A car park operator runs its own payment machines in the lanes and pays for every repair. It wants a fixed terminal in the shape of a friendly standing robot, with head, neck, body and two legs but no moving limbs, so that drivers notice it and use it unaided.

Drivers enter a plate number, pay by banknote or phone code, take a receipt and can call a duty centre by video. Change is given as a printed code, so no coins are handled. The terminal tells the barrier to open.

It stands in the open, in sun, wind and rain, and will be pushed, kicked and pried at. The operator's own staff change paper and collect cash, and must not meet live mains while doing so. Cash needs a key of its own. Failed units should come out with hand tools. Cables rise from the concrete floor; mains stays apart from network and barrier lines.

The maker is a general equipment builder. It cuts, forms, machines, joins and finishes metals and plastics, and has suppliers for castings, mouldings, rubber, glass, electronics, drives and hardware.

| Item | Target or limit |
|---|---|
| Yearly volume | 300 |
| Size, shut | at most 600 wide, 350 deep, 1,800 mm high |
| Service room behind | 600 mm |
| Mass | at most 70 kg |
| Note and receipt slots | 850 to 1,100 mm above floor |
| Steady push on the head | 250 N (IEC 62368-1) |
| Supply | 220 V, at most 80 W |
| Banknotes | 1 to 100 yuan, up to 77 x 155 mm |
| Cash held | at least 250 notes |
| Receipts per roll | at least 300, each 60 mm long |
| Screen | at least 13 inch, readable in sun |
| Site cables | 8 to 11 mm diameter |
| Air temperature | -20 to 45 °C |

The designer's answer:

**What the lane asks of it**

The hardest load is the 250 N push near the top of the head, 1,541 mm above the floor. It gives 250 x 1.541 = 385 N·m at the feet. The other demands are rain through many openings, and staff who reach past mains equipment for paper and cash.

**Standing up and placing the units**

1. **Anchor it.** The foot plates end 126 mm behind the middle. At 52 kg the weight resists only 510 x 0.126 = 64 N·m. Without anchors it would have to weigh about 310 kg, against a limit of 70. Each foot therefore has four M10 anchors. The front four share 385 / 0.256 = 1.5 kN, about 380 N each. Until they are tight, 64 / 1.541 = 42 N near the top of the head tips it, so in the works the feet are bolted through their anchor holes to a pallet of 1,200 x 800 mm, 144 high, which raises that to at least 510 x 0.4 / 1.685 = 121 N. On site a hoist holds the terminal by a strap under the head until the anchors are tight.

2. **Screen in the head, money in the body.** Feet and legs take 552 mm, the body 530, the neck 45 and the head 466: 1,593 in all. With the money units in the head, which starts at 1,127, the slots would lie above the 1,100 limit. In the body they stand at 964 and 966.

3. **Two hollow legs as cable ways.** Mains and earth rise in one, network and barrier lines in the other. Each leg ends in a removable gland plate, which opens a 104 mm hole to a hand. The glands take 6 to 12 mm.

**A light shell that takes a push**

4. **Folded steel, 1.5 mm, with stiffeners.** Plain 3 mm walls are the alternative. Body and head have about 1.7 m² of skin, so they would add 1.7 x 1.5 x 7.85 = 20 kg and pass 70 kg. Channels of 2 and 3 mm steel stiffen the floors and the body's roof instead.

5. **Two L-shaped halves for the body, and two for the head.** Each is a floor or roof with one side wall. The seams fall on corners, where they can be dressed; two U-shaped halves would put them across visible side walls.

6. **Legs and neck.** The legs are 2 mm steel, 170 mm across. Counting only their front and back flats, the push gives 192,000 / (120 x 2 x 168) = 4.8 MPa. At the neck's base the moment is 250 x 0.459 = 115 N·m. Its bolt rows are 50 mm apart, so two M8 bolts take 1.15 kN each. Steel rings take the bolt force and limit the gaskets to 2 mm.

**Opening it without inviting a crowbar**

7. **Daily work from behind.** A rear door with concealed hinges and two cam locks gives access to roll and cash box. A stay, whose pin runs in a slotted track, stops it at 110 degrees. A 44 mm channel round the opening catches rain.

8. **Front panel on four hooks.** A hinged front would swing into the lane, and its free edge would be held by locks alone. This panel lifts 18 mm and comes off. Each hook has a 14 degree ramp that draws the panel onto its seals, then an upright land that holds it. Once shut, the lock only stops it from lifting. The hollow seals push with 2.6 m x 25 N/m = 65 N. The panel's weight, about 50 N, may not overcome friction, so a hand or the lock's cam presses it home. Two 300 mm cords hold the panel while its leads are unplugged.

9. **Head cover.** It has eleven security screws and three hinges, and hangs level on two cords. Its 3.2 kg, 0.22 m out, make 7 N·m.

**Notes and paper through a wet wall**

10. **Bought acceptor and printer.** A hood shades each slot. Behind the panel, a seal frame on each unit's nose closes round the slot. The slots are 100 x 18 for a 77 mm note and 68 x 10 for 57.5 mm paper.

| Drive | Rated | What it gives and needs |
|---|---|---|
| Note belts | 0.08 N·m on a 12 mm radius | 6.7 N; note drag is the supplier's to prove |
| Platen | 0.05 N·m on a 6 mm radius | 8.3 N; a full roll drags about 0.1 N; friction under the print head is the supplier's to prove |
| Cutter | 40 N | cutting force to be tested |
| Fans and blower | 0.004 N·m each | air flow to be tested |

11. **Roll size.** An 80 mm roll on a 13 mm core, with 0.2 mm paper, holds 4,894 / 0.2 = 24.5 m, or about 400 receipts. A 60 mm roll would give about 220.

**Sun, heat and 80 W**

12. **A 15 inch high-brightness display behind 3 mm toughened glass.** A cross-flow blower sends air down an 8 mm duct over its face. Body and head each have an intake and an exhaust fan, with a filter mat held 12.5 mm off the louvres so that drops fall out first.

13. **Printer and acceptor work in turn.** Display and driver take 20 W, blower and fans 8.4, main board 12, USB units 3 and printer 24: 67 W. Adding the acceptor's 15 W would pass 80.

14. **Mains in its own earthed cover.** Terminals, surge protector, residual-current breaker and 12 V supply sit on one rail, low on the equipment plate. Only the units' noses show.

**Making 300 a year**

- Shells, brackets and stiffeners: laser-cut and folded, then welded or screwed in. No sheet-metal piece needs a dedicated press tool.
- Rear door and head cover: turret-punched, since both carry louvres.
- Outside steel and what is welded to it: powder-coated pale grey. Equipment plate, its brackets and the display's: galvanised. Gland plates and hinge leaves: zinc-plated. Screen mask: black. Fan trays and mains cover: aluminium.
- Pins, hinge knuckles and paper spindle: turned.
- Flat gaskets: die-cut EPDM foam. Reader panes: laser-cut acrylic on foam tape.
- Bought: display, boards, printer, acceptor, scanner, keypad, camera, fans, locks, cover hinges, hollow seals, glands and fasteners. The input and output board is our own layout, with relays that signal the barrier.

**Leads**

- Seven leads pass the neck through a sealing grommet.
- Leads to panel, door and cover run in loops, so that opening does not pull them.
- Each service has its own kind of plug.

**Assembly and service**

1. Weld and coat legs, cabinet, neck, head, panel and door.
2. Bolt the feet to the pallet; slide the foot covers down the legs; bolt on cabinet, gland plates, neck and head.
3. Fit screen and speakers from behind, then the head cover.
4. Hang the rear door; fit its stay and locks.
5. Build mains, boards, printer and acceptor onto one plate; fit it from the front.
6. Screw on the panel's cords, plug in its leads, hang it and lock it.
7. On site, sling the terminal from the hoist, hold the foot covers up, take off the pallet, anchor the feet and only then slacken the strap; draw in the cables and screw the covers down.

**Check against the brief**

| Target | Verdict |
|---|---|
| 300 a year | not shown: welding and assembly hours are still to be worked out |
| Size | met: 530 x 307 x 1,593 mm, with hoods and louvres (limit 600 x 350 x 1,800) |
| Room behind | met: the door sweeps 510 of 600 mm |
| Mass | 52 kg allowed for; the pieces add up nearer 59. Under 70, to be weighed |
| Slot height | met: 964 and 966 mm, within 850 to 1,100 |
| 250 N push | 4.8 MPa in the legs; the thin sheets round the neck and leg bolts must be worked out, then tested on welded samples |
| 220 V, 80 W | to be tested: 67 W needs a supply at least 84 % efficient, and loud speech, relays and the button's lamp add to it. With the speakers' 2 x 5 W it would need 77 / 80 = 96 %, so the main board must be set to mute them while a receipt prints; the operator has yet to agree to that break in a call. While a note is drawn in they may still speak: 20 + 8.4 + 12 + 3 + 15 + 10 = 68.4 W, which raises the 84 % to 86 % |
| Notes | met for size: a channel 80 mm wide, a cash box 165 mm high inside; acceptance to be tested |
| Cash held | met: 300 notes against 250, in a box with its own key |
| Receipts | met: about 400 against 300 |
| Screen | 15 inch against 13, met; sunlight to be tested |
| Site cables | met: glands for 6 to 12 mm, cables of 8 to 11 |
| Temperature and rain | to be tested, after the units' ranges and the sun's heat inside are worked out |
| Wind, kicks, prying | not shown: ask for the site's wind speed and work out its push; test kicks and a crowbar |
| Plate entry, video call | open: how twelve keys enter a plate's letters, and whether a camera 990 mm up sees a standing driver's face, must be settled |
| Repair with hand tools | met: units are on screws, nuts, rail clips and plugs; the microphone and the door contacts are glued, and must be cut loose with a knife |
| Service without live mains | open: through the mains cover's 14 mm cable notch a 12 mm test finger reaches single-insulated cores; it must be closed |

These weak spots stay open; the operator has yet to be asked about the last three:

- The shells' folded corners depend on their mitre welds, which must be tested for leaks.
- The scanner sits only about 665 mm above the floor, so a standing user stoops. Changing places with the keypad would raise it, but lower the keypad.
- The open door reaches about 176 mm past the body's side.
- Eleven screws make the head slow to open.

design.py (build123d, millimetres) builds the pieces and their assembly, and ends with product, the parts list, where each made piece names the folder of its shop programs. Its other words: bodies: what moves as one, the first standing still; joins: how the copies of a body hold; joints: a tree, each at 0 in the pose drawn; stops: copies that meet at the end of a range; loops: pins that close a linkage; couples: gears, screws, belts and cables; cables: drawn only; order: each copy with the way it comes from, and how far; show: about six seconds of the product at work; stands: false if it is held, hung or bolted down; mounted: what a wall, door or bench holds; along: threaded on before the wire is fixed; slings: cloth or cord fast to two bodies; yearly: how many are made in a year; spec: the ratings, loads, sizes and flows of such a product; drives: what moves each axis. Part 1 of 4:

FILE: design.py
"""Robot-shaped car park payment terminal: folded and welded steel shells round a display, a note acceptor and a ticket printer."""

from math import asin, cos, degrees, pi, radians, sin, sqrt, tan

from build123d import *


# ---- Stock and allowances
T = 1.5  # shells, doors and light brackets
T2, T3, T4, T6 = 2, 3, 4, 6  # legs and brackets; stiffeners; flanges; foot plates
SEAM, MITRE = 0.2, 0.8  # gaps at square and mitred corners, which are welded and dressed
FOAM, SEAL = 3, 2  # soft closed-cell EPDM, free and squeezed, where it pushes back with 12 kPa
THICK_FOAM, THICK_SEAL = 6, 4  # the same, on the front panel and the door
SEAL_W, SLOT_SEAL = 10, 4.4  # width of the glass's seals; those round the two slots, as squeezed
BULB_W, BULB_WALL = 9, 1.2  # the hollow D strip behind the front panel's rim and slots, slip-coated, which pushes back with 25 N a metre
TAB_W, TAB_PLAY, FLANGE_PLAY = 12, 0.6, 0.6  # tabs that place welded pieces; a flange's gap in its tube, a side
LIMITER_D, LIMITER_HOLE = 16, 15.4  # rings that the gaskets of legs and neck grip, and that take the bolts' force
TOOTHED_T, SEAL_WASHER_T = {5: 0.6, 8: 0.8}, 1  # DIN 6798 washers; bonded sealing washers
CLEAR = {3: 3.4, 4: 4.5, 5: 5.5, 8: 9, 10: 12}  # clearance holes by thread
CLINCH_HOLE = {3: 4.2, 4: 5.4, 5: 6.4}  # seats of self-clinching nuts, and of M3 standoffs
STUD_HOLE = 4  # seat of a self-clinching M4 stud
WELD_NUT_HOLE = 10.5  # takes the spigot of a DIN 929 M8 nut

# ---- Feet and legs, about the middle of a leg at the floor
LEG_X = 142
LEG_W, LEG_CORNER, LEG_H = 170, 25, 500
FOOT_W, FOOT_L, FOOT_H, FOOT_Y = 238, 290, 52, -15
FOOT_BEVEL, FOOT_SLOPE, FOOT_GAP = 21, 50, 1
FOOT_INSET, TOE_NOTCH, SIDE_NOTCH = 3.5, (130, 45), (20, 170)  # the plate within its cover
ANCHORS = [(x, y) for x in (-92, 92) for y in (-130, 106)]  # M10
FOOT_LUG_W, FOOT_LUG_H, FOOT_SCREW_Z = 30, 19, 17
FOOT_LUG_Y = FOOT_Y + FOOT_L / 2 - T
LEG_BOLTS = [(x, y) for x in (-60, 60) for y in (-60, 60)]  # M8
LEG_BORE, DUCT_W = 104, 150  # cable ways at the top and at the floor
LEG_TAB_Y = 40
GLAND_PLATE, GLAND_CORNER = (136, 124), 28  # its corners are cut back 5 clear of the leg bolts' washers
GLAND_STUDS = [(x, y) for x in (-60, 60) for y in (-26, 26)]  # M4
GLAND_D, GLAND_BORE, GLAND_THREAD, GLAND_Y = 20, 12, 9, 20  # M20 x 1.5 to EN 62444, for cables of 6 to 12

# ---- Torso, about the middle of its underside
TORSO_W, TORSO_H, TORSO_D = 530, 530, 270
TORSO_Z = FOOT_H + LEG_H
FACE_Y, BACK_Y = -TORSO_D / 2, TORSO_D / 2
BEVEL, SLOPE = 45, 24
PANEL_D, PANEL_LIP = 39, 14.5
FRONT_Y, FRONT_FLANGE = FACE_Y + PANEL_D + THICK_SEAL, 26
REAR_Y, GUTTER, GUTTER_LIP = 113, 44, 16.5  # rain channel round the rear opening
HOOK_Z, HOOK_NECK, HOOK_L, HOOK_NOSE = (100, 410), 30, 22, 17  # heights of the sills that the hooks rest on
HOOK_LAND, HOOK_RAMP, HOOK_DRAW = 4, 10, 2.5  # a barb's upright land, and the length and depth of the ramp under it
HOOK_SLOT, HOOK_SEAT, HOOK_TAPER = (9, 52), (3.5, 12), 5  # a slot narrows to a seat at either end
LIFT = HOOK_LAND + HOOK_RAMP + 4  # the panel is free of its hooks so far up, give or take 3.5
HOOK_X = TORSO_W / 2 - PANEL_LIP - 1.5 * T
FLOOR_STIFFENER, ROOF_STIFFENER = (160, 18), (100, 32)
ROOF_WINDOW, ROOF_WINDOW_X = (130, 60), 180
FLOOR_TOP = T + T3
FLOOR_DRAIN_D, SUMP_D = 8, 20  # drains in the floor, and the stiffener's openings over them
FLOOR_DRAIN_X, FLOOR_DRAIN_Y = (-245, 0, 245), (-81, 0, 96)  # beside and between the legs; before, in and behind the stiffener

# ---- Front panel
COLUMN_X = -26  # camera, button, keypad, scanner and lock
PRINTER_X, PAPER_Z, TICKET_SLOT = -150, 412, (68, 10)
ACCEPTOR_X, NOTE_Z, NOTE_SLOT = 124, 414, (100, 18)
HOOD_W, HOOD_R, HOOD_Z = 106, 30, 426
HOOD_WEB, PLUG_WELD, HOOD_WELDS = 28, 8, [(x, 10) for x in (-35, 0, 35)]  # the web between a hood's cheeks, and its weld holes
CAMERA_Z, CAMERA_PORT = 438, 20
BUTTON_Z, BUTTON_HOLE, BUTTON_TRAVEL = 383, 22, 2  # 22 mm panel hole to IEC 60947-5-1
WELL_W, WELL_D, SILL = 131, 21.5, 15
KEYPAD_WELL, SCANNER_WELL = (170, 296), (53, 164)  # bottom and top of the openings
SCAN_WINDOW, SCAN_RISE, PANE_T = (58, 49), 2, 3  # the window's middle lies so far above the lens
SCAN_SHOULDER, SCAN_CORNER = 11, 3  # radii of its upper and lower corners
SCAN_DIP, SCAN_DIP_R, SCAN_BLEND = 4, 13, 8  # depth and radius of the dip in its top edge, and the blends beside it
SCAN_FUNNEL, SCAN_LAMP_D, SCAN_LAMPS = (54, 40), 4, [(x, 23) for x in (-14, 14)]  # the funnel's mouth, and the two lamps over it
KEYPAD_NOSE, SCANNER_GLASS, SCANNER_GLASS_T = (90, 76), (68, 60), 1.1
TAPE_T, TAPE_INSET = 0.5, 1  # double-sided acrylic foam tape behind each pane, and its gap round keypad and window
READER_STUDS = [(x, z) for x in (-54, 54) for z in (-22, 22)]  # M3
WELL_Y = FACE_Y + T + WELL_D
MIC_X, MIC_Z, MIC_PORT = -115, 449, 3  # under the ticket hood
CAMERA_BRIDGE, CAMERA_SCREW_X = (50, 36, 24), 14  # width, height, depth
TETHER_L, TETHER_X, TETHER_Z = 300, 212, (275, 360)  # from eye to eye; heights of the eyes on the equipment plate and on the panel

# ---- Cam locks: 19 mm hole with flats 16 apart
LOCK_D, LOCK_FLATS, LOCK_HEAD, LOCK_PLAY = 19, 16, 27, 0.3
PANEL_LOCK_L, DOOR_LOCK_L = 41, 26.5  # from the face to the cam
PANEL_CAM_L, DOOR_CAM_L, CAM_W, CAM_T, CAM_RAMP = 32, 38, 19, 4, 2.6
LOCK_Y, LOCK_Z = FACE_Y + BEVEL / 2 * tan(radians(SLOPE)), BEVEL / 2
LOCK_BRIDGE, LOCK_BRIDGE_FOOT = (36, 28, 24), 42  # width, height, depth from the face
KEEPER_W, KEEPER_LEDGE, KEEPER_FOOT, KEEPER_PLAY = 82, (-105, -72), (-66, -26), 1
KEEPER_TOP = LOCK_Z + (PANEL_LOCK_L + CAM_T) * sin(radians(SLOPE)) + PANEL_CAM_L * cos(radians(SLOPE)) + KEEPER_PLAY + T3
DOOR_LOCK_X, DOOR_LOCK_Z, DOOR_STRIKE = 201, (100, TORSO_H - 100), (28, 60)  # a lock near each free corner

# ---- Rear door, hinges and stay
DOOR_W, DOOR_GAP, DOOR_OPEN = 528, 1.5, 110
DOOR_D = BACK_Y - REAR_Y - DOOR_GAP
HINGE_RETURN, HINGE_RELIEF = 15, 14  # the returns are shallower at the hinge side, where they swing 2.2 clear of the cabinet
DOOR_SEAL_W = 12
KNUCKLE_D, KNUCKLE_L, KNUCKLE_BORE = 15, 41.2, 8
PIVOT_X, PIVOT_Y = -DOOR_W / 2 + T + KNUCKLE_D / 2, BACK_Y - T - KNUCKLE_D / 2
HINGE_Z = (90, TORSO_H - 90)
LEAF_H, LEAF_FOOT, LEAF_EYE, LEAF_ARM, LEAF_SCREW_Z = 50, (13, 28), 6.5, 10, 8
PIN_D, PIN_HOLE, PIN_HEAD, PIN_HEAD_H, PIN_GROOVE, PIN_GROOVE_W, PIN_TIP = 5.95, 6.3, 10, 2, 5, 0.9, 2
NYLON_T, BUSH_FLANGE = 1.6, 1
END_PLAY = 0.6
HINGE_GRIP, STAY_GRIP = LEAF_H + END_PLAY, T3 + NYLON_T + T2 + END_PLAY
STAY_L, STAY_W, STAY_Z, STAY_ARM, TRACK_Y = 240, 16, 54, (150, -5), 98
DOOR_STIFFENER_L, TRACK_LEGS, TRACK_END, STAY_NOTCH, STAY_OVERRUN = 400, (20, 46), 14, (9, 11), 5
FRAME_CLIP_AT, DOOR_CLIP_AT, CLIP_H = (121, 105), (-180, 290), 10  # either end of the leads' loop at the hinge
FAN_Z, FAN_W, FAN_D, FAN_PITCH, FAN_BORE = (165, 400), 80, 25, 71.5, 76  # 80 mm fan pattern
FAN_TRAY, FAN_TRAY_D, FILTER_T, GUARD_T = 104, 24, 12, 1.5
TRAY_FOOT, TRAY_STUDS, TRAY_FALL = 16, [(-61, 0), (61, 0)], 20
TRAY_DROP = (FAN_TRAY_D - T) * tan(radians(TRAY_FALL))  # the tray's floor falls to the sill of the lowest louvre
MAT_FRAME, MAT_WINDOW, MAT_BAR = (98, 96), (38, 42), 4
SPRAY_GAP = FAN_TRAY_D + SEAL - T - FILTER_T  # between louvres and mat
LOUVRE_L, LOUVRE_W, LOUVRE_H, LOUVRE_PITCH, LOUVRE_ROWS = 90, 12, 7, 18, 6
REED_X, REED_Y, REED = 150, 121.5, (36, 11, 8)

# ---- Neck and head, each about the middle of its underside
NECK_W, NECK_H = 184, 45
NECK_D, NECK_BORE, NECK_GROMMET, GROMMET_GRIP = 80, 50, 40, 0.4
NECK_BOLTS = [(x, y) for x in (-75, 75) for y in (-25, 25)]  # M8
NECK_TAB_Y = 20
NECK_LEADS = {"video": (5, -10, -8), "power": (4, 10, -8), "left speaker": (3, -12, 4), "right speaker": (3, 12, 4), "antenna": (2.8, 0, 2), "head earth": (3, -4, 13), "cover earth": (3, 4, 13)}  # diameter, x, y
HEAD_W, HEAD_H, HEAD_BEVEL = 470, 466, 26
HEAD_D, HEAD_LIP, HEAD_SILL = 130, 18, 40
HEAD_Z = TORSO_Z + TORSO_H + NECK_H
BROW_Y, NAPE_Y = -HEAD_D / 2, HEAD_D / 2 - T - SEAL
WINDOW_W, WINDOW_H, WINDOW_Z, REVEAL = 378, 325, 210, 7
GLASS_T, GLASS_SIZE = 3, (WINDOW_W + 2 * SEAL_W, WINDOW_H + 2 * SEAL_W)
LAND_Y = BROW_Y + REVEAL + T * sin(radians(45))
GLASS_Y = LAND_Y + T + SEAL
MASK_Y = GLASS_Y + GLASS_T + SEAL
MASK_W, MASK_H, MASK_RIM, ACTIVE_AREA = 426, 360, 12, (300, 225)  # black plate round the 15 inch active area
MASK_SCREWS = [(x, z) for x in (-207, 207) for z in (-120, 120)]  # M4
MASK_RAIL_L, MASK_RAIL_W, RAIL_FOOT = 300, 32.5, 20
LCD_W, LCD_H, LCD_D, LCD_SCREW_Z, LCD_SCREW_Y = 327, 254, 18, 60, 11
LCD_STUD_X, LCD_STUD_Z, LCD_BRACKET = 178, 90, (24, 250)
LCD_OPENING, AIR_GAP = [size + 10 for size in ACTIVE_AREA], 8  # the duct across the display's face
BLOWER, BLOWER_ROTOR, BLOWER_MOTOR = (300, 46, 44), (30, 290), (28, 22)
BLOWER_Z, BLOWER_STUDS = (LCD_H + BLOWER[2]) / 2 + 1, [(-181, 0), (181, 0)]
DRIVER_SIZE, DRIVER_HOLES, DRIVER_BOSS = (120, 70), [(x, y) for x in (-55, 55) for y in (-30, 30)], 6
HEAD_STIFFENER, SPEAKER_PORT = (94, 40), 52
COVER_INSET, COVER_SCREW_IN, COVER_SPACER = 2, 10.5, 8
SPACER_HOLE = COVER_SPACER - 0.3  # the foam grips its spacers, so that they stay in with the screws out
COVER_SEAT_H = HEAD_H - HEAD_SILL + HEAD_LIP
COVER_Z = HEAD_H - COVER_SEAT_H / 2
COVER_ROW_X = (-160, 0, 160)  # three screws above, three hinges below
LEFT_SCREWS, RIGHT_SCREWS = ([(side * (HEAD_W / 2 - COVER_SCREW_IN), z) for z in (-180, -60, 60, 180)] for side in (-1, 1))
TOP_SCREWS = [(x, COVER_SEAT_H / 2 - COVER_SCREW_IN) for x in COVER_ROW_X]
COVER_SCREWS = LEFT_SCREWS + RIGHT_SCREWS + TOP_SCREWS
COVER_VENTS = [(-110, 120), (110, -110)]  # in behind the blower, out behind the display's lower part
COVER_PIVOT, COVER_OPEN, COVER_SCREW_TURNS = Vector(0, HEAD_D / 2 + T2 / 2, 20), 90, 14
FLAP_W, FLAP_L, FLAP_KNUCKLE, FLAP_PIN, FLAP_SCREW_X, FLAP_SCREW_Z = 40, (17, 34), 7, 3, 12, 47  # the cover's hinges
SILL_SCREWS, FLAP_SCREWS = ([(x + side * FLAP_SCREW_X, z) for x in COVER_ROW_X for side in (-1, 1)] for z in (COVER_SCREW_IN, FLAP_SCREW_Z - COVER_Z))
LANYARD_L, LANYARD_D, LANYARD_X = 600, 2, 206  # from eye to eye; it is taut when the cover lies level
LANYARD_LUG, LANYARD_EYE_H = (20, 32), 24
EYE_D, EYE_NECK, CRIMP_D, CRIMP_L = 10, 12, 4.5, 10  # the crimped eye at a cord's end
ROOF_EYE, COVER_EYE = (14, HEAD_H - T - LANYARD_EYE_H), (HEAD_D / 2 - T - LANYARD_EYE_H, 420)  # y and z
COVER_CLIP_AT, COVER_BOW = (-50, 95), 90  # x and z of the two clips, and the depth of the leads' bow between them
DRAIN_D, DRAINS = 4, [(x, 53) for x in (-220, -120, 120, 220)]  # behind the stiffener
ANTENNA_Z, ANTENNA_HOLE = 150, 12.5
SPEAKER_X, SPEAKER_Y, SPEAKER_EAR, GRILLE_D, GRILLE_PITCH = 165, 6, 38, 4, 8  # they sound downward

# ---- Equipment plate and what it carries
PLATE_W, PLATE_Y, PLATE_BOTTOM, PLATE_TOP, PLATE_LEDGE, PLATE_LIP = 472, -45, 60, 372, 40, 14
PLATE_BACK = PLATE_Y + T
PLATE_SCREW_X, PLATE_SCREW_Z = 227, (145, 335)
SIDE_RAIL_L, SIDE_RAIL_W = 230, 45.5
DIN_X, DIN_Z, DIN_L, DIN_SCREW_X = -83, 135, 250, 115  # 35 x 7.5 rail to EN 60715
MODULE_W, SUPPLY_W, MODULE_H, MODULE_NOSE, WIRE_Y = 36, 70, 90, 45, -GLAND_Y
TERMINAL_X, BREAKER_X, PROTECTOR_X, SUPPLY_X, END_STOP_X = -LEG_X, -100, -176, -37, (-198, -122, -77, 2)
TERMINAL_H, TERMINAL_WAYS, POLE_X, PROTECTOR_PE, SUPPLY_IN, SUPPLY_OUT, ENTRY = 60, (-12, -4, 4, 12), 9, -13, (-22, -2), (20, 27), 5
MAINS_Z, MAINS_COVER, MAINS_FOOT = 139, (258, 154, 54), 16  # width, height, depth
MAINS_SCREWS, MAINS_NOTCH, LINK_Z = [(-90, 86), (40, 86), (138, 10)], (11, 32), 200
EARTH_X, EARTH_Z, EARTH_SCREW_X, EARTH_BAR_D, EARTH_BAR_H, EARTH_WAYS = 102, 110, 39, 8, 10, [7.5 * k for k in range(-4, 5)]
BOARD_Z, BOARD_T, STANDOFF_L = 290, 1.6, 10
MAIN_X, MAIN_SIZE, MAIN_HOLES = -138, (146, 102), [(x, y) for x in (-68, 68) for y in (-46, 46)]
IO_X, IO_SIZE, IO_CORNER, IO_HOLE = 4, (120, 90), 3, 3.2
IO_HOLES = [(x, y) for x in (-55, 55) for y in (-40, 40)]
IO_PORTS = {"supply": (-36, -36), "acceptor": (-14, -36), "printer": (4, -36), "display": (22, -36), "main": (40, -36), "link": (43, 38), "lower fan": (29, 38), "upper fan": (18, 38), "button": (4, 38), "panel": (-10, 38), "door": (-20, 38), "program": (-33, 38), "barrier": (-53, 12)}
SUPPLY_PITCH = 5  # the IO board's inlet, Phoenix MSTB 2.5 with 2 ways, takes none of the JST VH plugs of its fused outlets
GROMMET_X, GROMMET_Z, GROMMET_HOLE = -40, 351, 25
HARNESS_CLIP_AT, LOOP_CORNER = (-115, 280), (-195, -64, 62)  # the front panel's leads hang in a loop between grommet and clip
AIR_WINDOWS = {MAIN_X: (120, 76), IO_X - 12: (60, 64)}  # behind the boards; the plate is whole in front of the cash
NOSE_Y = FACE_Y + T + SLOT_SEAL  # printer and acceptor carry the seals that close round their slots
SLOT_STEP, NOTE_FUNNEL_L = 2, 30  # seal and funnel open so much wider than their slot, all round
SEAL_RISE = 12  # and so much higher again: the slot's upper edge stays under the top bar's crown for the panel's whole lift
NOSE_Z = SEAL_RISE / 2
TICKET_MOUTH, NOTE_MOUTH = ((w + 2 * SLOT_STEP, h + 2 * SLOT_STEP + SEAL_RISE) for w, h in (TICKET_SLOT, NOTE_SLOT))
PRINTER_NOSE, ACCEPTOR_NOSE = ([size + 2 * BULB_W for size in mouth] for mouth in (TICKET_MOUTH, NOTE_MOUTH))
SHELF_W, SHELF_FRONT, SHELF_BACK, SHELF_RIM, SHELF_ARM = 92, -122, 14, 14, 40
SHELF_SCREWS = [(x, y) for x in (-25, 25) for y in (-30, -14)]
PRINTER_SCREWS = [(x, y) for x in (-26, 26) for y in (25, 70)]
PAPER_W, PAPER_T, ROLL_D, ROLL_CORE = 57.5, 0.2, 80, 13
ROLL_Y, ROLL_Z = 62, 386  # the web leaves the roll's top, coated face up: 8 degrees down to the inlet when full, 9 up when spent
INLET_Y, INLET_H = 85, 10
SPINDLE_D, SPINDLE_COLLAR, SPINDLE_L, SPINDLE_TAP, SPINDLE_DRILL = 11, 20, 59, 12, 15  # for cores of 12 and 13
SPINDLE_TIP, SPINDLE_CONE = 8, 3
COLLAR_L = SHELF_W / 2 - T2 - SPINDLE_L / 2
PLATEN_R, PLATEN_Y, PRESENTER_Y, BLADE_Y, CUT, TICKET_OUT = 6, 78, 18, 62, 5, 40
CASH_W, CASH_Y, CASH_BOTTOM, CASH_TOP, CASH_FOOT, CASH_FOOT_TOP = 148, -97, 300, 468, 22, 366
CASH_SCREWS = [(x, z) for x in (-86, 86) for z in (312, 354)]
ACCEPTOR_STUDS = [(x, NOSE_Z + z) for x in (-56, 56) for z in (-36, 36)]
ACCEPTOR_FLANGE = CASH_Y + T2 - NOSE_Y
PULLEY_R, BELT_T, BELT_W, BELT_X, DRIVE_Y, IDLER_Y, NOTE_OUT = 11, 1, 8, 22, 62, 152, 92
PINCH = 0.04  # the tyres' squeeze on a note
NIP = PULLEY_R + BELT_T + PAPER_T / 2 - PINCH
NOTE_SIZE, NOTE_Y = (77, 155), 2  # a 100 yuan note
BOX_Y, ACCEPTOR_L, BOX_TOP, BOX_BOTTOM, BOX_OUT = 155, 227, PLATE_TOP - NOTE_Z - 2, -212, 120
CHUTE_Y, CASH_LOCK_Z, CASH_LOCK_L = IDLER_Y + NIP, BOX_TOP - 14, 12

# ---- Bought units
LUG_T, LUG_L, LUG_BARREL = 0.8, 18, 4.6
LUG_RING, LUG_HOLE, EARTH_FLANGE = 10, 5.3, 13  # an earth lug's whole ring bears on the bare flange of its M5 stud
CAM_SQUARE, BUTTON_L, MIC_L, FUNNEL_D, SPEAKER_H, ANTENNA_STEM = 7, 32, 7, 28, 28, 12
RADIO, RADIO_AT = (30, 51, 6), (42, 5)
SERVICE_AT = (30, -42, BOARD_T)  # the main board's sixth USB socket, which stays free and faces the door
LCD_SIDE_HOLES = [(side, z) for side in (-1, 1) for z in (-LCD_SCREW_Z, LCD_SCREW_Z)]

# ---- Plugs and their sockets, each as place, way out and kind on its unit
X, Y, Z = Vector(1, 0, 0), Vector(0, 1, 0), Vector(0, 0, 1)
PLUGS = {  # each service has a kind of its own, so that no lead fits a socket that it could harm
    "Power plug": (7.9, 7),  # JST VH, 2 ways
    "USB plug": (12, 4.5),  # USB type A
    "Mini USB plug": (6.8, 3),  # USB mini-B
    "Serial plug": (16.9, 8.4),  # D-sub, 9 ways
    "Video plug": (14, 4.5),  # HDMI type A
    "Network plug": (12, 8),  # RJ45
    "LVDS plug": (27, 2.5),  # Hirose DF14, 20 ways
    "Backlight plug": (17.3, 5.7),  # JST XH, 6 ways
    "Button plug": (12.3, 5.7),  # JST XH, 4 ways
    "Speaker plug": (5.8, 4.5),  # JST PH, 2 ways
    "Microphone plug": (4.5, 3.2),  # JST ZH, 2 ways
    "Fan plug": (8.1, 4.8),  # Molex KK 254, 3 ways
    "Antenna plug": (9.5, 9.5),  # FAKRA, ISO 20860
}
SOCKET_H, PLUG_IN, PLUG_GRIP = 8, 7, 6
SOCKETS = {
    "Main board": {
        "camera": ((-53, 42, BOARD_T), Z, "USB plug"),
        "keypad": ((-36, 42, BOARD_T), Z, "USB plug"),
        "scanner": ((-19, 42, BOARD_T), Z, "USB plug"),
        "microphone": ((-6, 42, BOARD_T), Z, "Microphone plug"),
        "left speaker": ((5, 42, BOARD_T), Z, "Speaker plug"),
        "right speaker": ((16, 42, BOARD_T), Z, "Speaker plug"),
        "printer": ((31, 42, BOARD_T), Z, "USB plug"),
        "acceptor": ((51, 42, BOARD_T), Z, "Serial plug"),
        "video": ((-62, 22, BOARD_T), Z, "Video plug"),
        "link": ((-62, 4, BOARD_T), Z, "USB plug"),
        "power": ((-62, -20, BOARD_T), Z, "Power plug"),
        "network": ((-15, -42, BOARD_T), Z, "Network plug"),
    },
    "Radio module": {"antenna": ((0, 0, RADIO[2]), Z, "Antenna plug")},
    "Display driver": {
        "video": ((20, -24, BOARD_T), Z, "Video plug"),
        "power": ((-20, -24, BOARD_T), Z, "Power plug"),
        "panel": ((0, 26, BOARD_T), Z, "LVDS plug"),
        "backlight": ((-42, 10, BOARD_T), Z, "Backlight plug"),
        "blower": ((-32, 26, BOARD_T), Z, "Fan plug"),
        "intake": ((32, 26, BOARD_T), Z, "Fan plug"),
        "exhaust": ((-42, -10, BOARD_T), Z, "Fan plug"),
    },
    "Display": {"panel": ((0, LCD_D, 90), Y, "LVDS plug"), "backlight": ((135, LCD_D + 6, 10), Y, "Backlight plug")},
    "Printer": {"power": ((38, 56, -12), X, "Power plug"), "data": ((38, 38, -12), X, "Mini USB plug")},
    "Acceptor": {"power": ((-48, 150, 22), -X, "Power plug"), "data": ((-48, 175, 22), -X, "Serial plug")},
    "Camera": {"data": ((0, 8, -8), Y, "Mini USB plug")},
    "Keypad": {"data": ((-15, 14, 15), Y, "Mini USB plug")},
    "Scanner": {"data": ((-22, 22, 36), Z, "Mini USB plug")},
    "Button body": {"lead": ((0, 0, -BUTTON_L), -Z, "Button plug")},
    "Microphone": {"lead": ((0, 0, MIC_L), Z, "Microphone plug")},
}


# ======== Sheet-metal features. Every inside bend radius is one thickness.
def setback(t, angle):
    """How far a bend begins before its sharp corner."""
    return (2 * t if angle > 0 else t) * tan(radians(abs(angle) / 2))


def rim(corner, out, inward):
    """The plane of a sheet at a sharp corner: y runs out of the sheet, z into its thickness, x along the bend."""
    return Plane(corner, out.cross(inward), inward)


def rims(face, w, h):
    """The four rims of a w x h face, each with its length: top, bottom and the two sides."""
    ways = [(face.y_dir, h, w), (-face.y_dir, h, w), (face.x_dir, w, h), (-face.x_dir, w, h)]
    return [(rim(face.origin + out * across / 2, out, face.z_dir), along) for out, across, along in ways]


def facing(y=0, x=0, z=0):
    """A sketch plane that faces the front: its x is x, its y is z, and a negative amount goes backward."""
    return Plane((x, y, z), X, -Y)


def fold(edge, t, width, *legs):
    """Edge flanges in a row, from a rim that offers that width. A leg is (angle, length, width at its root, width at its tip),
    measured to the sharp corners; a width is centred, or is (from, to). A negative angle folds outward. Gives the legs' planes.
    A mitre stops just short of a bend, so that every bend has square ends."""
    span = lambda w: w if isinstance(w, tuple) else (-w / 2, w / 2)
    common = lambda a, b: (max(a[0], b[0]), min(a[1], b[1]))
    held, planes = span(width), []
    for (angle, length, root, tip), after in zip(legs, [*(leg[0] for leg in legs[1:]), 0]):
        near, far = setback(t, angle), length - setback(t, after)
        steps = [near, near + SEAM, far - (SEAM if after else 0), far]
        widths = [[a + (b - a) * s / length for a, b in zip(span(root), span(tip))] for s in steps]
        first, last = common(*widths[:2]), common(*widths[2:])
        x0, x1 = common(held, first)
        with BuildSketch(Plane(edge.from_local_coords((0, -near, 0)), edge.x_dir, -edge.y_dir)) as section:
            Polygon((x0, 0), (x1, 0), (x1, t), (x0, t), align=None)
        centre = edge.from_local_coords((0, -near, 2 * t if angle > 0 else -t))
        revolve(section.sketch, Axis(centre, edge.x_dir if angle > 0 else -edge.x_dir), abs(angle))
        face = Plane(edge.origin, edge.x_dir, edge.z_dir.rotate(Axis((0, 0, 0), edge.x_dir), angle))
        left, right = (list(dict.fromkeys(zip((a, a, b, b), steps))) for a, b in zip(first, last))
        with BuildSketch(face) as flat:
            Polygon(*right, *reversed(left), align=None)
        extrude(flat.sketch, t)
        edge, held = Plane(face.from_local_coords((0, length, 0)), face.x_dir, face.z_dir), last
        planes.append(face)
    return planes


def plate(face, t, w, h, r=0):
    """A flat base, centred on a plane."""
    with BuildSketch(face) as outline:
        RectangleRounded(w, h, r) if r else Rectangle(w, h)
    extrude(outline.sketch, t)


def holes(face, d, places, t):
    """Round holes through a sheet that lies on either side of the plane."""
    with BuildSketch(face) as pattern:
        with Locations(*places):
            Circle(d / 2)
    extrude(pattern.sketch, t, both=True, mode=Mode.SUBTRACT)


def windows(face, w, h, places, t, r=1):
    """Rectangular openings with rounded corners."""
    with BuildSketch(face) as pattern:
        with Locations(*places):
            RectangleRounded(w, h, r)
    extrude(pattern.sketch, t, both=True, mode=Mode.SUBTRACT)


def lock_hole(face, t=T):
    """The double-D hole that keeps a cam lock from turning."""
    with BuildSketch(face) as hole:
        Circle((LOCK_D + LOCK_PLAY) / 2)
        Rectangle(LOCK_FLATS + LOCK_PLAY, 2 * LOCK_D, mode=Mode.INTERSECT)
    extrude(hole.sketch, t, both=True, mode=Mode.SUBTRACT)


def channel(face, t, length, w, h, ears=0):
    """A U-section along the plane's x, whose sides may run on past its web."""
    plate(face, t, length, w - 4 * t)
    for edge, along in rims(face, length, w)[:2]:
        fold(edge, t, along, (90, h, along + 2 * ears, along + 2 * ears))


def stiffener_across(face, t, shell_w, section):
    """A channel from wall to wall: its web clears the shell's bends, and its sides set the walls apart and are welded to them."""
    channel(face, t, shell_w - 4 * T - 2 * SEAM, *section, T + SEAM)


def angle_section(t, length, w, h):
    """An L-section along x, with its outer corner on the axis: w along y, h along z."""
    plate(Plane((0, (w + 2 * t) / 2, 0)), t, length, w - 2 * t)
    fold(rim((0, 0, 0), -Y, Z), t, length, (90, h, length, length))


def tabbed_rail(length, w):
    """An angle whose foot lies on a wall at y = 0, with a tab at each end that passes through that wall."""
    foot = length - 2 * (TAB_W + T2)
    plate(Plane((0, (w + 2 * T2) / 2, 0)), T2, length, w - 2 * T2)
    for side in (-1, 1):
        plate(Plane((side * (length - TAB_W) / 2, T2 - T / 2, 0)), T2, TAB_W, 2 * T2 + T)
    fold(rim((0, 0, 0), -Y, Z), T2, foot, (90, RAIL_FOOT, foot, foot))


def rail_slots(shell_w, y, z, length):
    """In a side wall, for the two tabs of a rail about z, which are welded in and dressed flush"""
    windows(Plane.YZ, T2 + SEAM, TAB_W + TAB_PLAY, [(y, z + side * (length - TAB_W) / 2) for side in (-1, 1)], shell_w, SEAM)


def flange_tabs(tube_w, y):
    """Four tabs, by which a flange rests in the notches of its tube."""
    for side in (-1, 1):
        plate(Plane((0, side * y, 0)), T4, tube_w, TAB_W)


def flange_notches(tube_w, y, rim_z):
    """Their floors set a flange a squeezed gasket's thickness within the rim; the weld fills them"""
    windows(Plane.YZ, TAB_W + 2 * TAB_PLAY, 2 * (SEAL + T4), [(-y, rim_z)], tube_w, SEAM)


def bevelled_tray(face, w, h, bevel, slope, depth=0, lip=0):
    """A face with four mitred bevels; if it has a depth, four walls with closed corners; and mitred lips on these. The corners are TIG-welded and dressed."""
    start, mitre = 2 * setback(T, slope), 2 * T * sin(radians(slope)) + MITRE
    plate(face, T, w - 2 * bevel - start, h - 2 * bevel - start)
    for k, (edge, along) in enumerate(rims(face, w - 2 * bevel, h - 2 * bevel)):
        full = along + 2 * bevel
        wall = full if k < 2 else full - 2 * (T + SEAM)
        legs = [(slope, bevel / cos(radians(slope)), along - mitre, full - mitre)]
        if depth:
            legs.append((90 - slope, depth - bevel * tan(radians(slope)), wall, wall))
        if lip:
            legs.append((90, lip, full - 2 * SEAM, full - 2 * (SEAM + lip)))
        fold(edge, T, along - start - 2 * MITRE, *legs)


def floor_and_wall(w, h, front, back):
    """Half of a w x h sleeve, with one bend. The other half is turned over about y, and its roof lies on this wall's edge:
    both seams are corner welds, and none crosses a flat face. Gives the middle, the way inward and the flanges' width of each sheet."""
    middle, deep = (front + back) / 2, back - front
    plate(Plane((-T, middle, 0)), T, w - 2 * T, deep)
    fold(rim((w / 2, middle, 0), X, Z), T, deep, (90, h - T, deep, deep))
    return [(Vector(0, 0, 0), Z, w - 2 * SEAM), (Vector(w / 2, 0, h / 2), -X, h - 2 * SEAM)]


def behind_bevel(bevel):
    """How far behind its face a bevel ends."""
    return bevel * tan(radians(SLOPE)) + T * cos(radians(SLOPE))


def louvre_places(fields):
    lowest = LOUVRE_W / 2 - FAN_TRAY / 2 - TRAY_DROP
    return [(x, z + lowest + k * LOUVRE_PITCH) for x, z in fields for k in range(LOUVRE_ROWS)]


def louvres(places):
    """Louvres that open downward, pressed out backward from a skin whose outside is at y = 0."""
    with BuildPart(mode=Mode.PRIVATE) as hood:
        with BuildSketch(Plane.YZ):
            Polygon((0, -LOUVRE_W / 2), (LOUVRE_H, -LOUVRE_W / 2), (0, LOUVRE_W / 2), align=None)
        extrude(amount=LOUVRE_L / 2, both=True)
        with BuildSketch():
            Trapezoid(LOUVRE_L, LOUVRE_H, 45, align=(Align.CENTER, Align.MIN))
        extrude(amount=LOUVRE_W, both=True, mode=Mode.INTERSECT)
    add([Pos(x, 0, z) * hood.part for x, z in places])
    add([Pos(x, -T, z) * hood.part for x, z in places], mode=Mode.SUBTRACT)


def octagon(w):
    """The outline of a leg, grown or shrunk evenly to w across."""
    a, b = w / 2, w / 2 - LEG_CORNER - (w - LEG_W) / 2 * (2 - sqrt(2))
    return [(a, -b), (a, b), (b, a), (-b, a), (-a, b), (-a, -b), (-b, -a), (b, -a)]


def foam_frame(w, h, width, t):
    with BuildPart() as seal:
        with BuildSketch():
            RectangleRounded(w, h, 3)
            RectangleRounded(w - 2 * width, h - 2 * width, 1, mode=Mode.SUBTRACT)
        extrude(amount=t)
    return seal.part


# ======== Feet and legs
def make_foot_plate():
    with BuildPart() as foot:
        with BuildSketch():
            with Locations((0, FOOT_Y)):
                RectangleRounded(FOOT_W - 2 * FOOT_INSET, FOOT_L - 2 * FOOT_INSET, 6)
            RectangleRounded(DUCT_W, DUCT_W, DUCT_W / 4, mode=Mode.SUBTRACT)
            with Locations((0, FOOT_Y - FOOT_L / 2 + FOOT_INSET)):
                RectangleRounded(TOE_NOTCH[0], 2 * TOE_NOTCH[1], 15, mode=Mode.SUBTRACT)
            with Locations(*[(side * (FOOT_W / 2 - FOOT_INSET), FOOT_Y) for side in (-1, 1)]):
                RectangleRounded(2 * SIDE_NOTCH[0], SIDE_NOTCH[1], 15, mode=Mode.SUBTRACT)
            Rectangle(TAB_W + TAB_PLAY, LEG_W + TAB_PLAY, mode=Mode.SUBTRACT)  # takes the tabs of the column
            with Locations(*ANCHORS):
                Circle(CLEAR[10] / 2, mode=Mode.SUBTRACT)
        extrude(amount=T6)
    return foot.part


def make_foot_lug():
    """Takes the screw at the heel of the foot cover"""
    with BuildPart() as lug:
        angle_section(T2, FOOT_LUG_W, RAIL_FOOT, FOOT_LUG_H)
        holes(facing(), CLINCH_HOLE[4], [(0, FOOT_SCREW_Z - T6)], T2)
    return lug.part


def make_foot_cover():
    with BuildPart() as cover:
        bevelled_tray(Plane((0, FOOT_Y, FOOT_H), X, -Z), FOOT_W, FOOT_L, FOOT_BEVEL, FOOT_SLOPE, FOOT_H)
        with BuildSketch(Plane.XY.offset(FOOT_H)):
            Polygon(*octagon(LEG_W + 2 * FOOT_GAP), align=None)
        extrude(amount=-T, mode=Mode.SUBTRACT)
        holes(facing(FOOT_LUG_Y), CLEAR[5], [(0, FOOT_SCREW_Z)], T)  # a size up, for the welded lug's scatter
    return cover.part


def make_leg_half():
    """The front or back of a column; the two seams run down its sides."""
    length, flat = TORSO_Z - T6, LEG_W - 2 * LEG_CORNER
    face = Plane((0, -LEG_W / 2, length / 2), Z, Y)
    with BuildPart() as half:
        plate(face, T2, length, flat - 2 * setback(T2, 45))
        for edge, along in rims(face, length, flat)[:2]:
            fold(edge, T2, along, (45, LEG_CORNER * sqrt(2), along, along), (45, flat / 2, along, along))
        plate(Plane((0, -LEG_W / 2, -T4 / 2), Z, Y), T2, T4, TAB_W)
        flange_notches(LEG_W, LEG_TAB_Y, length)
    return half.part


def make_leg_flange():
    """Closes the top of a column, a squeezed gasket's thickness under its rim"""
    with BuildPart() as flange:
        with BuildSketch():
            Polygon(*octagon(LEG_W - 2 * (T2 + FLANGE_PLAY)), align=None)
            fillet(vertices(), T2)
        extrude(amount=T4)
        flange_tabs(LEG_W, LEG_TAB_Y)
        holes(Plane.XY, LEG_BORE, [(0, 0)], T4)
        holes(Plane.XY, WELD_NUT_HOLE, LEG_BOLTS, T4)
    return flange.part


def make_leg_seal():
    with BuildPart() as seal:
        with BuildSketch():
            Polygon(*octagon(LEG_W - 2 * T2 - 1), align=None)
        extrude(amount=FOAM)
        holes(Plane.XY, LEG_BORE, [(0, 0)], FOAM)
        holes(Plane.XY, LIMITER_HOLE, LEG_BOLTS, FOAM)
    return seal.part


def gland_blank(t):
    with BuildSketch() as outline:
        Rectangle(*GLAND_PLATE)
        chamfer(outline.vertices(), GLAND_CORNER)
    extrude(outline.sketch, t)


def make_gland_plate():
    """Lifts off its own four studs with the leg's bolts tight, and opens the leg to a hand and a draw tape"""
    with BuildPart() as gland_plate:
        gland_blank(T2)
        holes(Plane.XY, CLEAR[4], GLAND_STUDS, T2)
        holes(Plane.XY, GLAND_D + 0.3, [(0, -GLAND_Y), (0, GLAND_Y)], T2)
    return gland_plate.part


def make_gland_seal():
    """Keeps the damp air of the duct out of the cabinet"""
    with BuildPart() as seal:
        gland_blank(FOAM)
        holes(Plane.XY, LEG_BORE, [(0, 0)], FOAM)
        holes(Plane.XY, SPACER_HOLE, GLAND_STUDS, FOAM)
    return seal.part


# ======== Cabinet
def cabinet_half():
    """Floor or roof with one side, a flat flange in front and the rain channel behind."""
    gutter = GUTTER - T
    for middle, inward, wide in floor_and_wall(TORSO_W, TORSO_H, FRONT_Y + 2 * T, REAR_Y - 2 * T):
        fold(rim(middle + Y * FRONT_Y, -Y, inward), T, wide, (90, FRONT_FLANGE, wide, wide - 2 * FRONT_FLANGE))
        fold(rim(middle + Y * REAR_Y, Y, inward), T, wide, (90, gutter, wide, wide - 2 * gutter), (-90, GUTTER_LIP, wide - 2 * GUTTER, wide - 2 * GUTTER))


def hook_slot(sill, up):
    """Wide in the middle, where the hook's point enters; the narrow ends centre the hook, and guide it as it sinks."""
    (w, h), (seat_w, seat_h), face = HOOK_SLOT, HOOK_SEAT, Plane((0, FRONT_Y, sill), X, -up * Y)
    low = [(seat_w / 2, 0), (seat_w / 2, seat_h), (w / 2, seat_h + HOOK_TAPER)]
    side = low + [(x, h - z) for x, z in reversed(low)]
    with BuildSketch(face) as slot:
        with Locations((HOOK_X, 0)):
            Polygon(*side, *[(-x, z) for x, z in reversed(side)], align=None)
    extrude(slot.sketch, T, both=True, mode=Mode.SUBTRACT)


LEGS = [(-LEG_X, 0), (LEG_X, 0)]
HIP_BOLTS = [(leg + x, y) for leg, _ in LEGS for x, y in LEG_BOLTS]
FLOOR_STUDS = [(leg + x, y) for leg, _ in LEGS for x, y in GLAND_STUDS]
LEAF_SCREW_X = sum(LEAF_FOOT) / 2
SIDE_RAIL_Z = sum(PLATE_SCREW_Z) / 2


def make_lower_shell():
    with BuildPart() as shell:
        cabinet_half()
        holes(Plane.XY, LEG_BORE, LEGS, T)
        holes(Plane.XY, CLEAR[8], HIP_BOLTS, T)
        holes(Plane.XY, FLOOR_DRAIN_D, [(x, y) for x in FLOOR_DRAIN_X for y in FLOOR_DRAIN_Y], T)
        for sill in HOOK_Z:
            hook_slot(sill, 1)
        rail_slots(TORSO_W, PLATE_BACK + T2 / 2, SIDE_RAIL_Z, SIDE_RAIL_L)
    return shell.part


def make_upper_shell():
    """Lies on its roof here, and is turned over about y."""
    with BuildPart() as shell:
        cabinet_half()
        holes(Plane.XY, NECK_BORE, [(0, 0)], T)
        holes(Plane.XY, CLEAR[8], NECK_BOLTS, T)
        holes(facing(REAR_Y), CLEAR[5], [(-PIVOT_X - LEAF_SCREW_X, TORSO_H - z + dz) for z in HINGE_Z for dz in (-LEAF_SCREW_Z, LEAF_SCREW_Z)], T)  # a size up, to set the hinges
        for sill in HOOK_Z:
            hook_slot(TORSO_H - sill, -1)
        rail_slots(TORSO_W, PLATE_BACK + T2 / 2, TORSO_H - SIDE_RAIL_Z, SIDE_RAIL_L)
    return shell.part


def make_floor_stiffener():
    """Spreads the load of the legs. Its lap on the floor is closed with seam sealer before coating, round the sumps too"""
    with BuildPart() as stiffener:
        stiffener_across(Plane.XY, T3, TORSO_W, FLOOR_STIFFENER)
        holes(Plane.XY, LEG_BORE, LEGS, T3)
        holes(Plane.XY, CLEAR[8], HIP_BOLTS, T3)
        holes(Plane.XY, STUD_HOLE, FLOOR_STUDS, T3)
        holes(Plane.XY, SUMP_D, [(x, 0) for x in FLOOR_DRAIN_X], T3)
        windows(Plane((COLUMN_X, sum(KEEPER_FOOT) / 2, 0)), T3 + TAB_PLAY, TAB_W + TAB_PLAY, [(side * (KEEPER_W - T3) / 2, 0) for side in (-1, 1)], T3, SEAM)
    return stiffener.part


def make_roof_stiffener():
    """Carries the neck"""
    with BuildPart() as stiffener:
        stiffener_across(Plane.XY, T3, TORSO_W, ROOF_STIFFENER)
        holes(Plane.XY, NECK_GROMMET, [(0, 0)], T3)
        holes(Plane.XY, CLEAR[8], NECK_BOLTS, T3)
        windows(Plane.XY, *ROOF_WINDOW, [(-ROOF_WINDOW_X, 0), (ROOF_WINDOW_X, 0)], T3, 20)
    return stiffener.part


def make_side_rail():
    """Stiffens a side wall and carries the equipment plate"""
    pitch = PLATE_SCREW_Z[1] - PLATE_SCREW_Z[0]
    with BuildPart() as rail:
        tabbed_rail(SIDE_RAIL_L, SIDE_RAIL_W)
        holes(Plane.XY, CLINCH_HOLE[5], [(x, TORSO_W / 2 - T - PLATE_SCREW_X) for x in (-pitch / 2, pitch / 2)], T2)
    return rail.part


def make_panel_keeper():
    """A bridge over the front lock. The cam's round tip sweeps along under it, draws the panel down, and stops at dead centre,
    where it only keeps the panel from being lifted"""
    with BuildPart() as keeper:
        fold(rim((KEEPER_W / 2, 0, KEEPER_TOP), X, -Z), T3, KEEPER_LEDGE, (90, 3 * T3, KEEPER_LEDGE, KEEPER_LEDGE))
        with BuildSketch(Plane.YZ.offset(KEEPER_W / 2 - T3)):
            Polygon(*[(y, FLOOR_TOP) for y in KEEPER_FOOT], *[(y, KEEPER_TOP - 3 * T3) for y in reversed(KEEPER_LEDGE)], align=None)
            with Locations((sum(KEEPER_FOOT) / 2, FLOOR_TOP)):
                Rectangle(TAB_W, 2 * T2)
        extrude(amount=T3)
        mirror(about=Plane.YZ)
        plate(Plane((0, sum(KEEPER_LEDGE) / 2, KEEPER_TOP - T3)), T3, KEEPER_W - 4 * T3, KEEPER_LEDGE[1] - KEEPER_LEDGE[0])
    return keeper.part


def make_door_strike():
    with BuildPart() as strike:
        plate(Plane.XY, T3, *DOOR_STRIKE, 3)
    return strike.part


# ======== Front panel
def panel_hook(sill):
    """Its ramp draws the panel onto the seals; its upright land then takes their push, and any pull, without the lock"""
    back, catch, top, bottom = FACE_Y + PANEL_D, FRONT_Y + T, sill + HOOK_NECK, sill - HOOK_LAND - HOOK_RAMP
    root, tip = back + 2 * T, catch + HOOK_L
    fold(rim((HOOK_X + T / 2, back, sill + HOOK_NECK / 2), -X, -Y), T, HOOK_NECK, (-90, 2 * T, HOOK_NECK, HOOK_NECK))
    barb = [(catch, sill), (catch, sill - HOOK_LAND), (catch + HOOK_DRAW, bottom)]
    nose = [(tip - HOOK_NOSE, bottom), (tip, bottom + HOOK_NOSE), (tip, top - HOOK_NOSE), (tip - HOOK_NOSE, top)]
    with BuildSketch(Plane.YZ.offset(HOOK_X)) as hook:
        Polygon((root, sill), *barb, *nose, (root, top), align=None)
    extrude(hook.sketch, T / 2, both=True)


def make_front_panel():
    face = facing(FACE_Y)
    with BuildPart() as panel:
        for sill in HOOK_Z:
            panel_hook(sill)
        mirror(about=Plane.YZ)
        bevelled_tray(Plane((0, FACE_Y, TORSO_H / 2), -X, Y), TORSO_W, TORSO_H, BEVEL, SLOPE, PANEL_D, PANEL_LIP)
        windows(face, *TICKET_SLOT, [(PRINTER_X, PAPER_Z)], T)
        windows(face, *NOTE_SLOT, [(ACCEPTOR_X, NOTE_Z)], T)
        for bottom, top in (KEYPAD_WELL, SCANNER_WELL):
            windows(face, WELL_W, top - bottom, [(COLUMN_X, (bottom + top) / 2)], T)
        holes(face, CAMERA_PORT, [(COLUMN_X, CAMERA_Z)], T)
        holes(face, BUTTON_HOLE + 0.3, [(COLUMN_X, BUTTON_Z)], T)
        holes(face, MIC_PORT, [(MIC_X, MIC_Z)], T)
        lock_hole(Plane((COLUMN_X, LOCK_Y, LOCK_Z), X, -Y.rotate(Axis.X, SLOPE)))
    return panel.part


def make_lock_bridge():
    """Holds the front lock's barrel a second time, and leads a force on the cam to the bevel's two folds. About the lock's head"""
    w, h, d = LOCK_BRIDGE
    web = Plane.XY.offset(-d)
    with BuildPart() as bridge:
        plate(web, T2, w - 4 * T2, h)
        for edge, along in rims(web, w, h)[2:]:
            fold(edge, T2, along, (90, d - T, along, LOCK_BRIDGE_FOOT))
        lock_hole(web, T2)
    return bridge.part


def make_hood():
    """A quarter of a tube over a slot."""
    with BuildPart() as hood:
        with BuildSketch():
            with Locations((0, T / 2 - HOOD_R)):
                Rectangle(HOOD_W, T)
        revolve(axis=-Axis.X, revolution_arc=90)
    return hood.part

def make_hood_cheek():
    """Both ends of a hood, folded from one web that is plug-welded flat on the panel. The hood is then laid over them, and welded all round."""
    with BuildPart() as cheek:
        with BuildSketch(Plane.YZ.offset(HOOD_W / 2 - T)):
            Circle(HOOD_R - T)
            with Locations((-2 * T, 0)):
                Rectangle(HOOD_R, HOOD_R, align=(Align.MAX, Align.MIN), mode=Mode.INTERSECT)
        extrude(amount=T)
        mirror(about=Plane.YZ)
        channel(Plane((0, 0, HOOD_WEB / 2), Z, -Y), T, HOOD_WEB, HOOD_W, 3 * T)
        holes(facing(), PLUG_WELD, HOOD_WELDS, T)
        holes(facing(), MIC_PORT + 2, [(MIC_X - PRINTER_X, MIC_Z - HOOD_Z)], T)  # leaves the microphone's port open
    return cheek.part


SILL_L = (WELL_D - T * sin(radians(SILL))) / cos(radians(SILL))
SILL_DROP = SILL_L * sin(radians(SILL))


def well_floor(well):
    """Height of the middle of a well's floor, and its size over the sharp corners."""
    low, high = well[0] + SILL_DROP - T * cos(radians(SILL)), well[1] + T
    return (low + high) / 2, high - low


def reader_well(well, opening, rise=0):
    """A tray behind an opening of the front panel, with a sloping sill; its back is at y = 0."""
    high, wide = well_floor(well)[1], WELL_W + 2 * T
    low, flat, drop = setback(T, 90 - SILL) - high / 2, WELL_W - 2 * (T + SEAM), WELL_D * tan(radians(SILL))
    top, sill, right, left = (edge for edge, _ in rims(facing(), wide, high))
    with BuildPart() as tray:
        plate(facing(z=(low + high / 2 - 2 * T) / 2), T, wide - 4 * T, high / 2 - 2 * T - low)
        fold(top, T, flat, (90, WELL_D, WELL_W - SEAM, WELL_W - SEAM))
        fold(sill, T, flat, (90 - SILL, SILL_L, WELL_W - SEAM, WELL_W - SEAM))
        fold(right, T, high - 4 * T - 2 * SEAM, (90, WELL_D, high, (-high / 2, high / 2 + drop)))
        fold(left, T, high - 4 * T - 2 * SEAM, (90, WELL_D, high, (-high / 2 - drop, high / 2)))
        windows(facing(), opening[0] + 3, opening[1] + 3, [(0, rise)], T)
        holes(facing(), 3, READER_STUDS, T)
    return tray.part


def make_keypad_well():
    return reader_well(KEYPAD_WELL, KEYPAD_NOSE)


def make_scanner_well():
    return reader_well(SCANNER_WELL, SCANNER_GLASS, SCAN_RISE)


def make_keypad_pane():
    """Clear acrylic, printed black from behind but for twelve windows that the keys shine through."""
    with BuildPart() as pane:
        plate(Plane.XY, PANE_T, WELL_W - 2 * T, well_floor(KEYPAD_WELL)[1] - 4 * T, 1)
    return pane.part


def make_scanner_pane():
    """Its window has round shoulders, and dips between the scanner's two lamps."""
    with BuildPart() as pane:
        plate(Plane.XY, PANE_T, WELL_W - 2 * T, well_floor(SCANNER_WELL)[1] - 4 * T, 1)
        with BuildSketch(Plane((0, SCAN_RISE, 0))):
            Rectangle(*SCAN_WINDOW)
            with Locations((0, SCAN_WINDOW[1] / 2 - SCAN_DIP + SCAN_DIP_R)):
                Circle(SCAN_DIP_R, mode=Mode.SUBTRACT)
            fillet(vertices().group_by(Axis.Y)[-1].sort_by(Axis.X)[1:-1], SCAN_BLEND)
            left, *_, right = vertices().group_by(Axis.Y)[-1].sort_by(Axis.X)
            fillet([left, right], SCAN_SHOULDER)
            fillet(vertices().group_by(Axis.Y)[0], SCAN_CORNER)
        extrude(amount=PANE_T, mode=Mode.SUBTRACT)
    return pane.part


def pane_tape(well, opening, rise=0):
    """An elastic bond, closed all round: it keeps the rain out, and shears as the acrylic grows on the steel"""
    with BuildPart() as tape:
        plate(Plane.XY, TAPE_T, WELL_W - 2 * T, well_floor(well)[1] - 4 * T, 1)
        windows(Plane.XY, *(size + 2 * TAPE_INSET for size in opening), [(0, rise)], TAPE_T)
    return tape.part


def make_keypad_tape():
    return pane_tape(KEYPAD_WELL, KEYPAD_NOSE)


def make_scanner_tape():
    """Its inner rim carries the scanner's glass too"""
    return pane_tape(SCANNER_WELL, SCAN_WINDOW, SCAN_RISE)


def make_camera_bridge():
    """A hat section whose feet lie at y = 0"""
    w, h, d = CAMERA_BRIDGE
    with BuildPart() as bridge:
        plate(facing(d), T, w - 4 * T, h)
        for edge, along in rims(facing(d), w, h)[2:]:
            fold(edge, T, along, (90, d - T, along, along), (-90, RAIL_FOOT, along, along))
        holes(facing(d), 16, [(0, 0)], T)
        holes(facing(d), CLINCH_HOLE[3], [(-CAMERA_SCREW_X, 0), (CAMERA_SCREW_X, 0)], T)
    return bridge.part


def d_strip(length):
    """A hollow D strip along x, so long at its crown, and mitred at both ends."""
    with BuildPart() as strip:
        with BuildSketch(Plane.YZ):
            Ellipse(BULB_W / 2, THICK_FOAM)
            Ellipse(BULB_W / 2 - BULB_WALL, THICK_FOAM - BULB_WALL, mode=Mode.SUBTRACT)
            Rectangle(BULB_W - BULB_WALL, 2 * BULB_WALL)
            Rectangle(2 * BULB_W, 2 * THICK_FOAM, align=(Align.CENTER, Align.MAX), mode=Mode.SUBTRACT)
        extrude(amount=length, both=True)
        with BuildSketch():
            Trapezoid(length + 2 * BULB_W, 2 * BULB_W, 45)
        extrude(amount=2 * THICK_FOAM, both=True, mode=Mode.INTERSECT)
    return strip.part


def d_frame(w, h):
    """Four strips, bonded to a frame of that outside size."""
    across, upright = d_strip(w - BULB_W), d_strip(h - BULB_W)
    with BuildPart() as seal:
        with PolarLocations(0, 2):
            add(Pos(0, (BULB_W - h) / 2) * across)
            add(Pos((w - BULB_W) / 2, 0) * Rot(0, 0, 90) * upright)
    return seal.part


def make_panel_seal():
    return d_frame(TORSO_W - 4 * T, TORSO_H - 4 * T)


def make_ticket_seal():
    """Stuck on the printer's nose. Only the flat inside of the panel meets its crown, closing in at the hooks' 14 degrees"""
    return d_frame(*PRINTER_NOSE)


def make_note_seal():
    """The same, on the acceptor's nose"""
    return d_frame(*ACCEPTOR_NOSE)


# ======== Rear door
DOOR_VENTS = [(0, z - TORSO_H / 2) for z in FAN_Z]


def tray_studs(vents):
    return [(x + dx, z + dz) for x, z in vents for dx, dz in TRAY_STUDS]


def make_rear_door():
    """About the middle of its outside."""
    with BuildPart() as door:
        plate(facing(), T, DOOR_W - 4 * T, DOOR_W - 4 * T)
        for edge, along in rims(facing(), DOOR_W, DOOR_W):
            fold(edge, T, along - 4 * T, (90, DOOR_D, along - 4 * T, along - 4 * T))
        block((-DOOR_W / 2, HINGE_RELIEF - DOOR_W / 2), (-DOOR_D, -HINGE_RETURN), DOOR_W, Mode.SUBTRACT)
        for z in DOOR_LOCK_Z:
            lock_hole(facing(x=DOOR_LOCK_X, z=z - TORSO_H / 2))
        holes(facing(), STUD_HOLE, tray_studs(DOOR_VENTS), T)
        louvres(louvre_places(DOOR_VENTS))
    return door.part


def make_door_seal():
    side = TORSO_W - 2 * GUTTER + T + DOOR_SEAL_W
    return foam_frame(side, side, DOOR_SEAL_W, THICK_FOAM)


def make_hinge_leaf():
    """A clevis about the pivot, whose goose necks let the door's edge swing in under them."""
    base, foot = REAR_Y - PIVOT_Y, LEAF_FOOT[1] - LEAF_FOOT[0]
    with BuildPart() as leaf:
        channel(Plane((LEAF_SCREW_X, base, 0), X, Y), T3, foot, LEAF_H, LEAF_EYE - base)
        for z in (-LEAF_H / 2, LEAF_H / 2 - T3):
            with BuildSketch(Plane.XY.offset(z)):
                Circle(LEAF_EYE)
                with Locations((0, LEAF_EYE)):
                    Rectangle(LEAF_FOOT[0], LEAF_ARM, align=(Align.MIN, Align.MAX))
                Circle(PIN_HOLE / 2, mode=Mode.SUBTRACT)
            extrude(amount=T3)
        holes(facing(base), CLINCH_HOLE[4], [(LEAF_SCREW_X, z) for z in (-LEAF_SCREW_Z, LEAF_SCREW_Z)], T3)
    return leaf.part


def make_hinge_knuckle():
    """Welded along its middle third only, clear of the seats of its two bushes."""
    with BuildPart() as knuckle:
        with BuildSketch():
            Circle(KNUCKLE_D / 2)
            Circle(KNUCKLE_BORE / 2, mode=Mode.SUBTRACT)
        extrude(amount=KNUCKLE_L)
        chamfer(edges().filter_by(GeomType.CIRCLE), 0.5)
    return knuckle.part


def clevis_pin(grip):
    """The head bears at z = 0; the groove is that of a DIN 6799 size 5 clip."""
    r, groove, end = PIN_D / 2, PIN_GROOVE / 2, -grip - PIN_GROOVE_W - PIN_TIP
    with BuildPart() as pin:
        with BuildSketch(Plane.XZ):
            Polygon((0, end), (r, end), (r, end + PIN_TIP), (groove, end + PIN_TIP), (groove, -grip), (r, -grip), (r, 0), (PIN_HEAD / 2, 0), (PIN_HEAD / 2, PIN_HEAD_H), (0, PIN_HEAD_H), align=None)
        revolve(axis=Axis.Z)
        rings = edges().filter_by(GeomType.CIRCLE).sort_by(Axis.Z)
        chamfer([rings[0], rings[-1]], 0.5)
    return pin.part


def make_hinge_pin():
    return clevis_pin(HINGE_GRIP)


def make_stay_pin():
    return clevis_pin(STAY_GRIP)


def stay_ends(opened):
    """Where the stay's two pins stand: the one on the door, and the one in the track."""
    arm = Vector(*STAY_ARM).rotate(Axis.Z, opened)
    x, y = PIVOT_X + arm.X, PIVOT_Y + arm.Y
    return Vector(x, y, STAY_Z), Vector(x + sqrt(STAY_L**2 - (y - TRACK_Y) ** 2), TRACK_Y, STAY_Z)


STAY_DOOR, STAY_SHUT = stay_ends(0)
STAY_OPEN = stay_ends(DOOR_OPEN)[1]


def make_stay():
    with BuildPart() as stay:
        with BuildSketch():
            SlotCenterPoint((STAY_L / 2, 0), (0, 0), STAY_W)
            with Locations((0, 0), (STAY_L, 0)):
                Circle(PIN_HOLE / 2, mode=Mode.SUBTRACT)
        extrude(amount=T3)
    return stay.part


def make_stay_track():
    """A bridge from the rain channel to the floor stiffener. The end of its slot stops the door. When wind pushes the door back,
    the stay's thrust, at 45 degrees to the slot, drives its pin into the notch near that end; to shut the door, a hand draws the stay outward."""
    travel, span = STAY_SHUT.X - STAY_OPEN.X, REAR_Y - T - FLOOR_STIFFENER[0] / 2
    length = travel + 2 * TRACK_END
    with BuildPart() as track:
        plate(Plane((0, span / 2, 0)), T2, length, span - 4 * T2)
        for edge, leg in zip((rim((0, 0, 0), -Y, Z), rim((0, span, 0), Y, Z)), TRACK_LEGS):
            fold(edge, T2, length, (90, leg, length, length))
        with BuildSketch(Plane((2, REAR_Y - T - TRACK_Y, 0))):
            SlotCenterToCenter(travel + 4, PIN_HOLE)
            with Locations((STAY_OVERRUN - (travel + 4) / 2, -PIN_HOLE / 2)):
                RectangleRounded(*STAY_NOTCH, 3, align=Align.MIN)
        extrude(amount=T2, mode=Mode.SUBTRACT)
    return track.part


def make_door_stiffener():
    """Spreads the stay's pull across the door."""
    reach = BACK_Y - T - STAY_DOOR.Y
    with BuildPart() as stiffener:
        angle_section(T2, DOOR_STIFFENER_L, reach + STAY_W / 2, RAIL_FOOT)
        holes(Plane.XY, PIN_HOLE, [(-STAY_DOOR.X, reach)], T2)
    return stiffener.part


FAN_SCREWS = [(x * FAN_PITCH / 2, z * FAN_PITCH / 2) for x in (-1, 1) for z in (-1, 1)]


def make_fan_tray():
    """A box round the filter mat, with its corners welded tight and a flange all round for its gasket. Spray that the mat catches
    runs down the sloping floor and out of the lowest louvre. It comes off its two studs; the fan sits on its face at y = 0."""
    face, half, deep, fall = Plane((0, 0, 0), -X, Y), FAN_TRAY / 2, FAN_TRAY_D - T, 90 - TRAY_FALL
    top, bottom, _, side = (edge for edge, _ in rims(face, FAN_TRAY, FAN_TRAY))
    flat, wall, root = FAN_TRAY - 4 * T, FAN_TRAY - 2 * (T + SEAM), FAN_TRAY - MITRE
    low, high, sill = setback(T, fall) - half, half - 2 * T, -root / 2 - TRAY_DROP
    with BuildPart() as tray:
        fold(side, T, flat, (90, deep, FAN_TRAY, (-half - TRAY_DROP, half)), (-90, TRAY_FOOT, (sill, root / 2), (sill - TRAY_FOOT, root / 2 + TRAY_FOOT)))
        mirror(about=Plane.YZ)
        plate(Plane((0, 0, (low + high) / 2), -X, Y), T, flat, high - low)
        for edge, angle in ((top, 90), (bottom, fall)):
            fold(edge, T, flat - 2 * SEAM, (angle, deep / sin(radians(angle)), wall, wall), (-angle, TRAY_FOOT, root, root + 2 * TRAY_FOOT))
        holes(face, FAN_BORE, [(0, 0)], T)
        holes(face, CLINCH_HOLE[4], FAN_SCREWS, T)
        holes(facing(FAN_TRAY_D), CLEAR[5], TRAY_STUDS, T)
    return tray.part
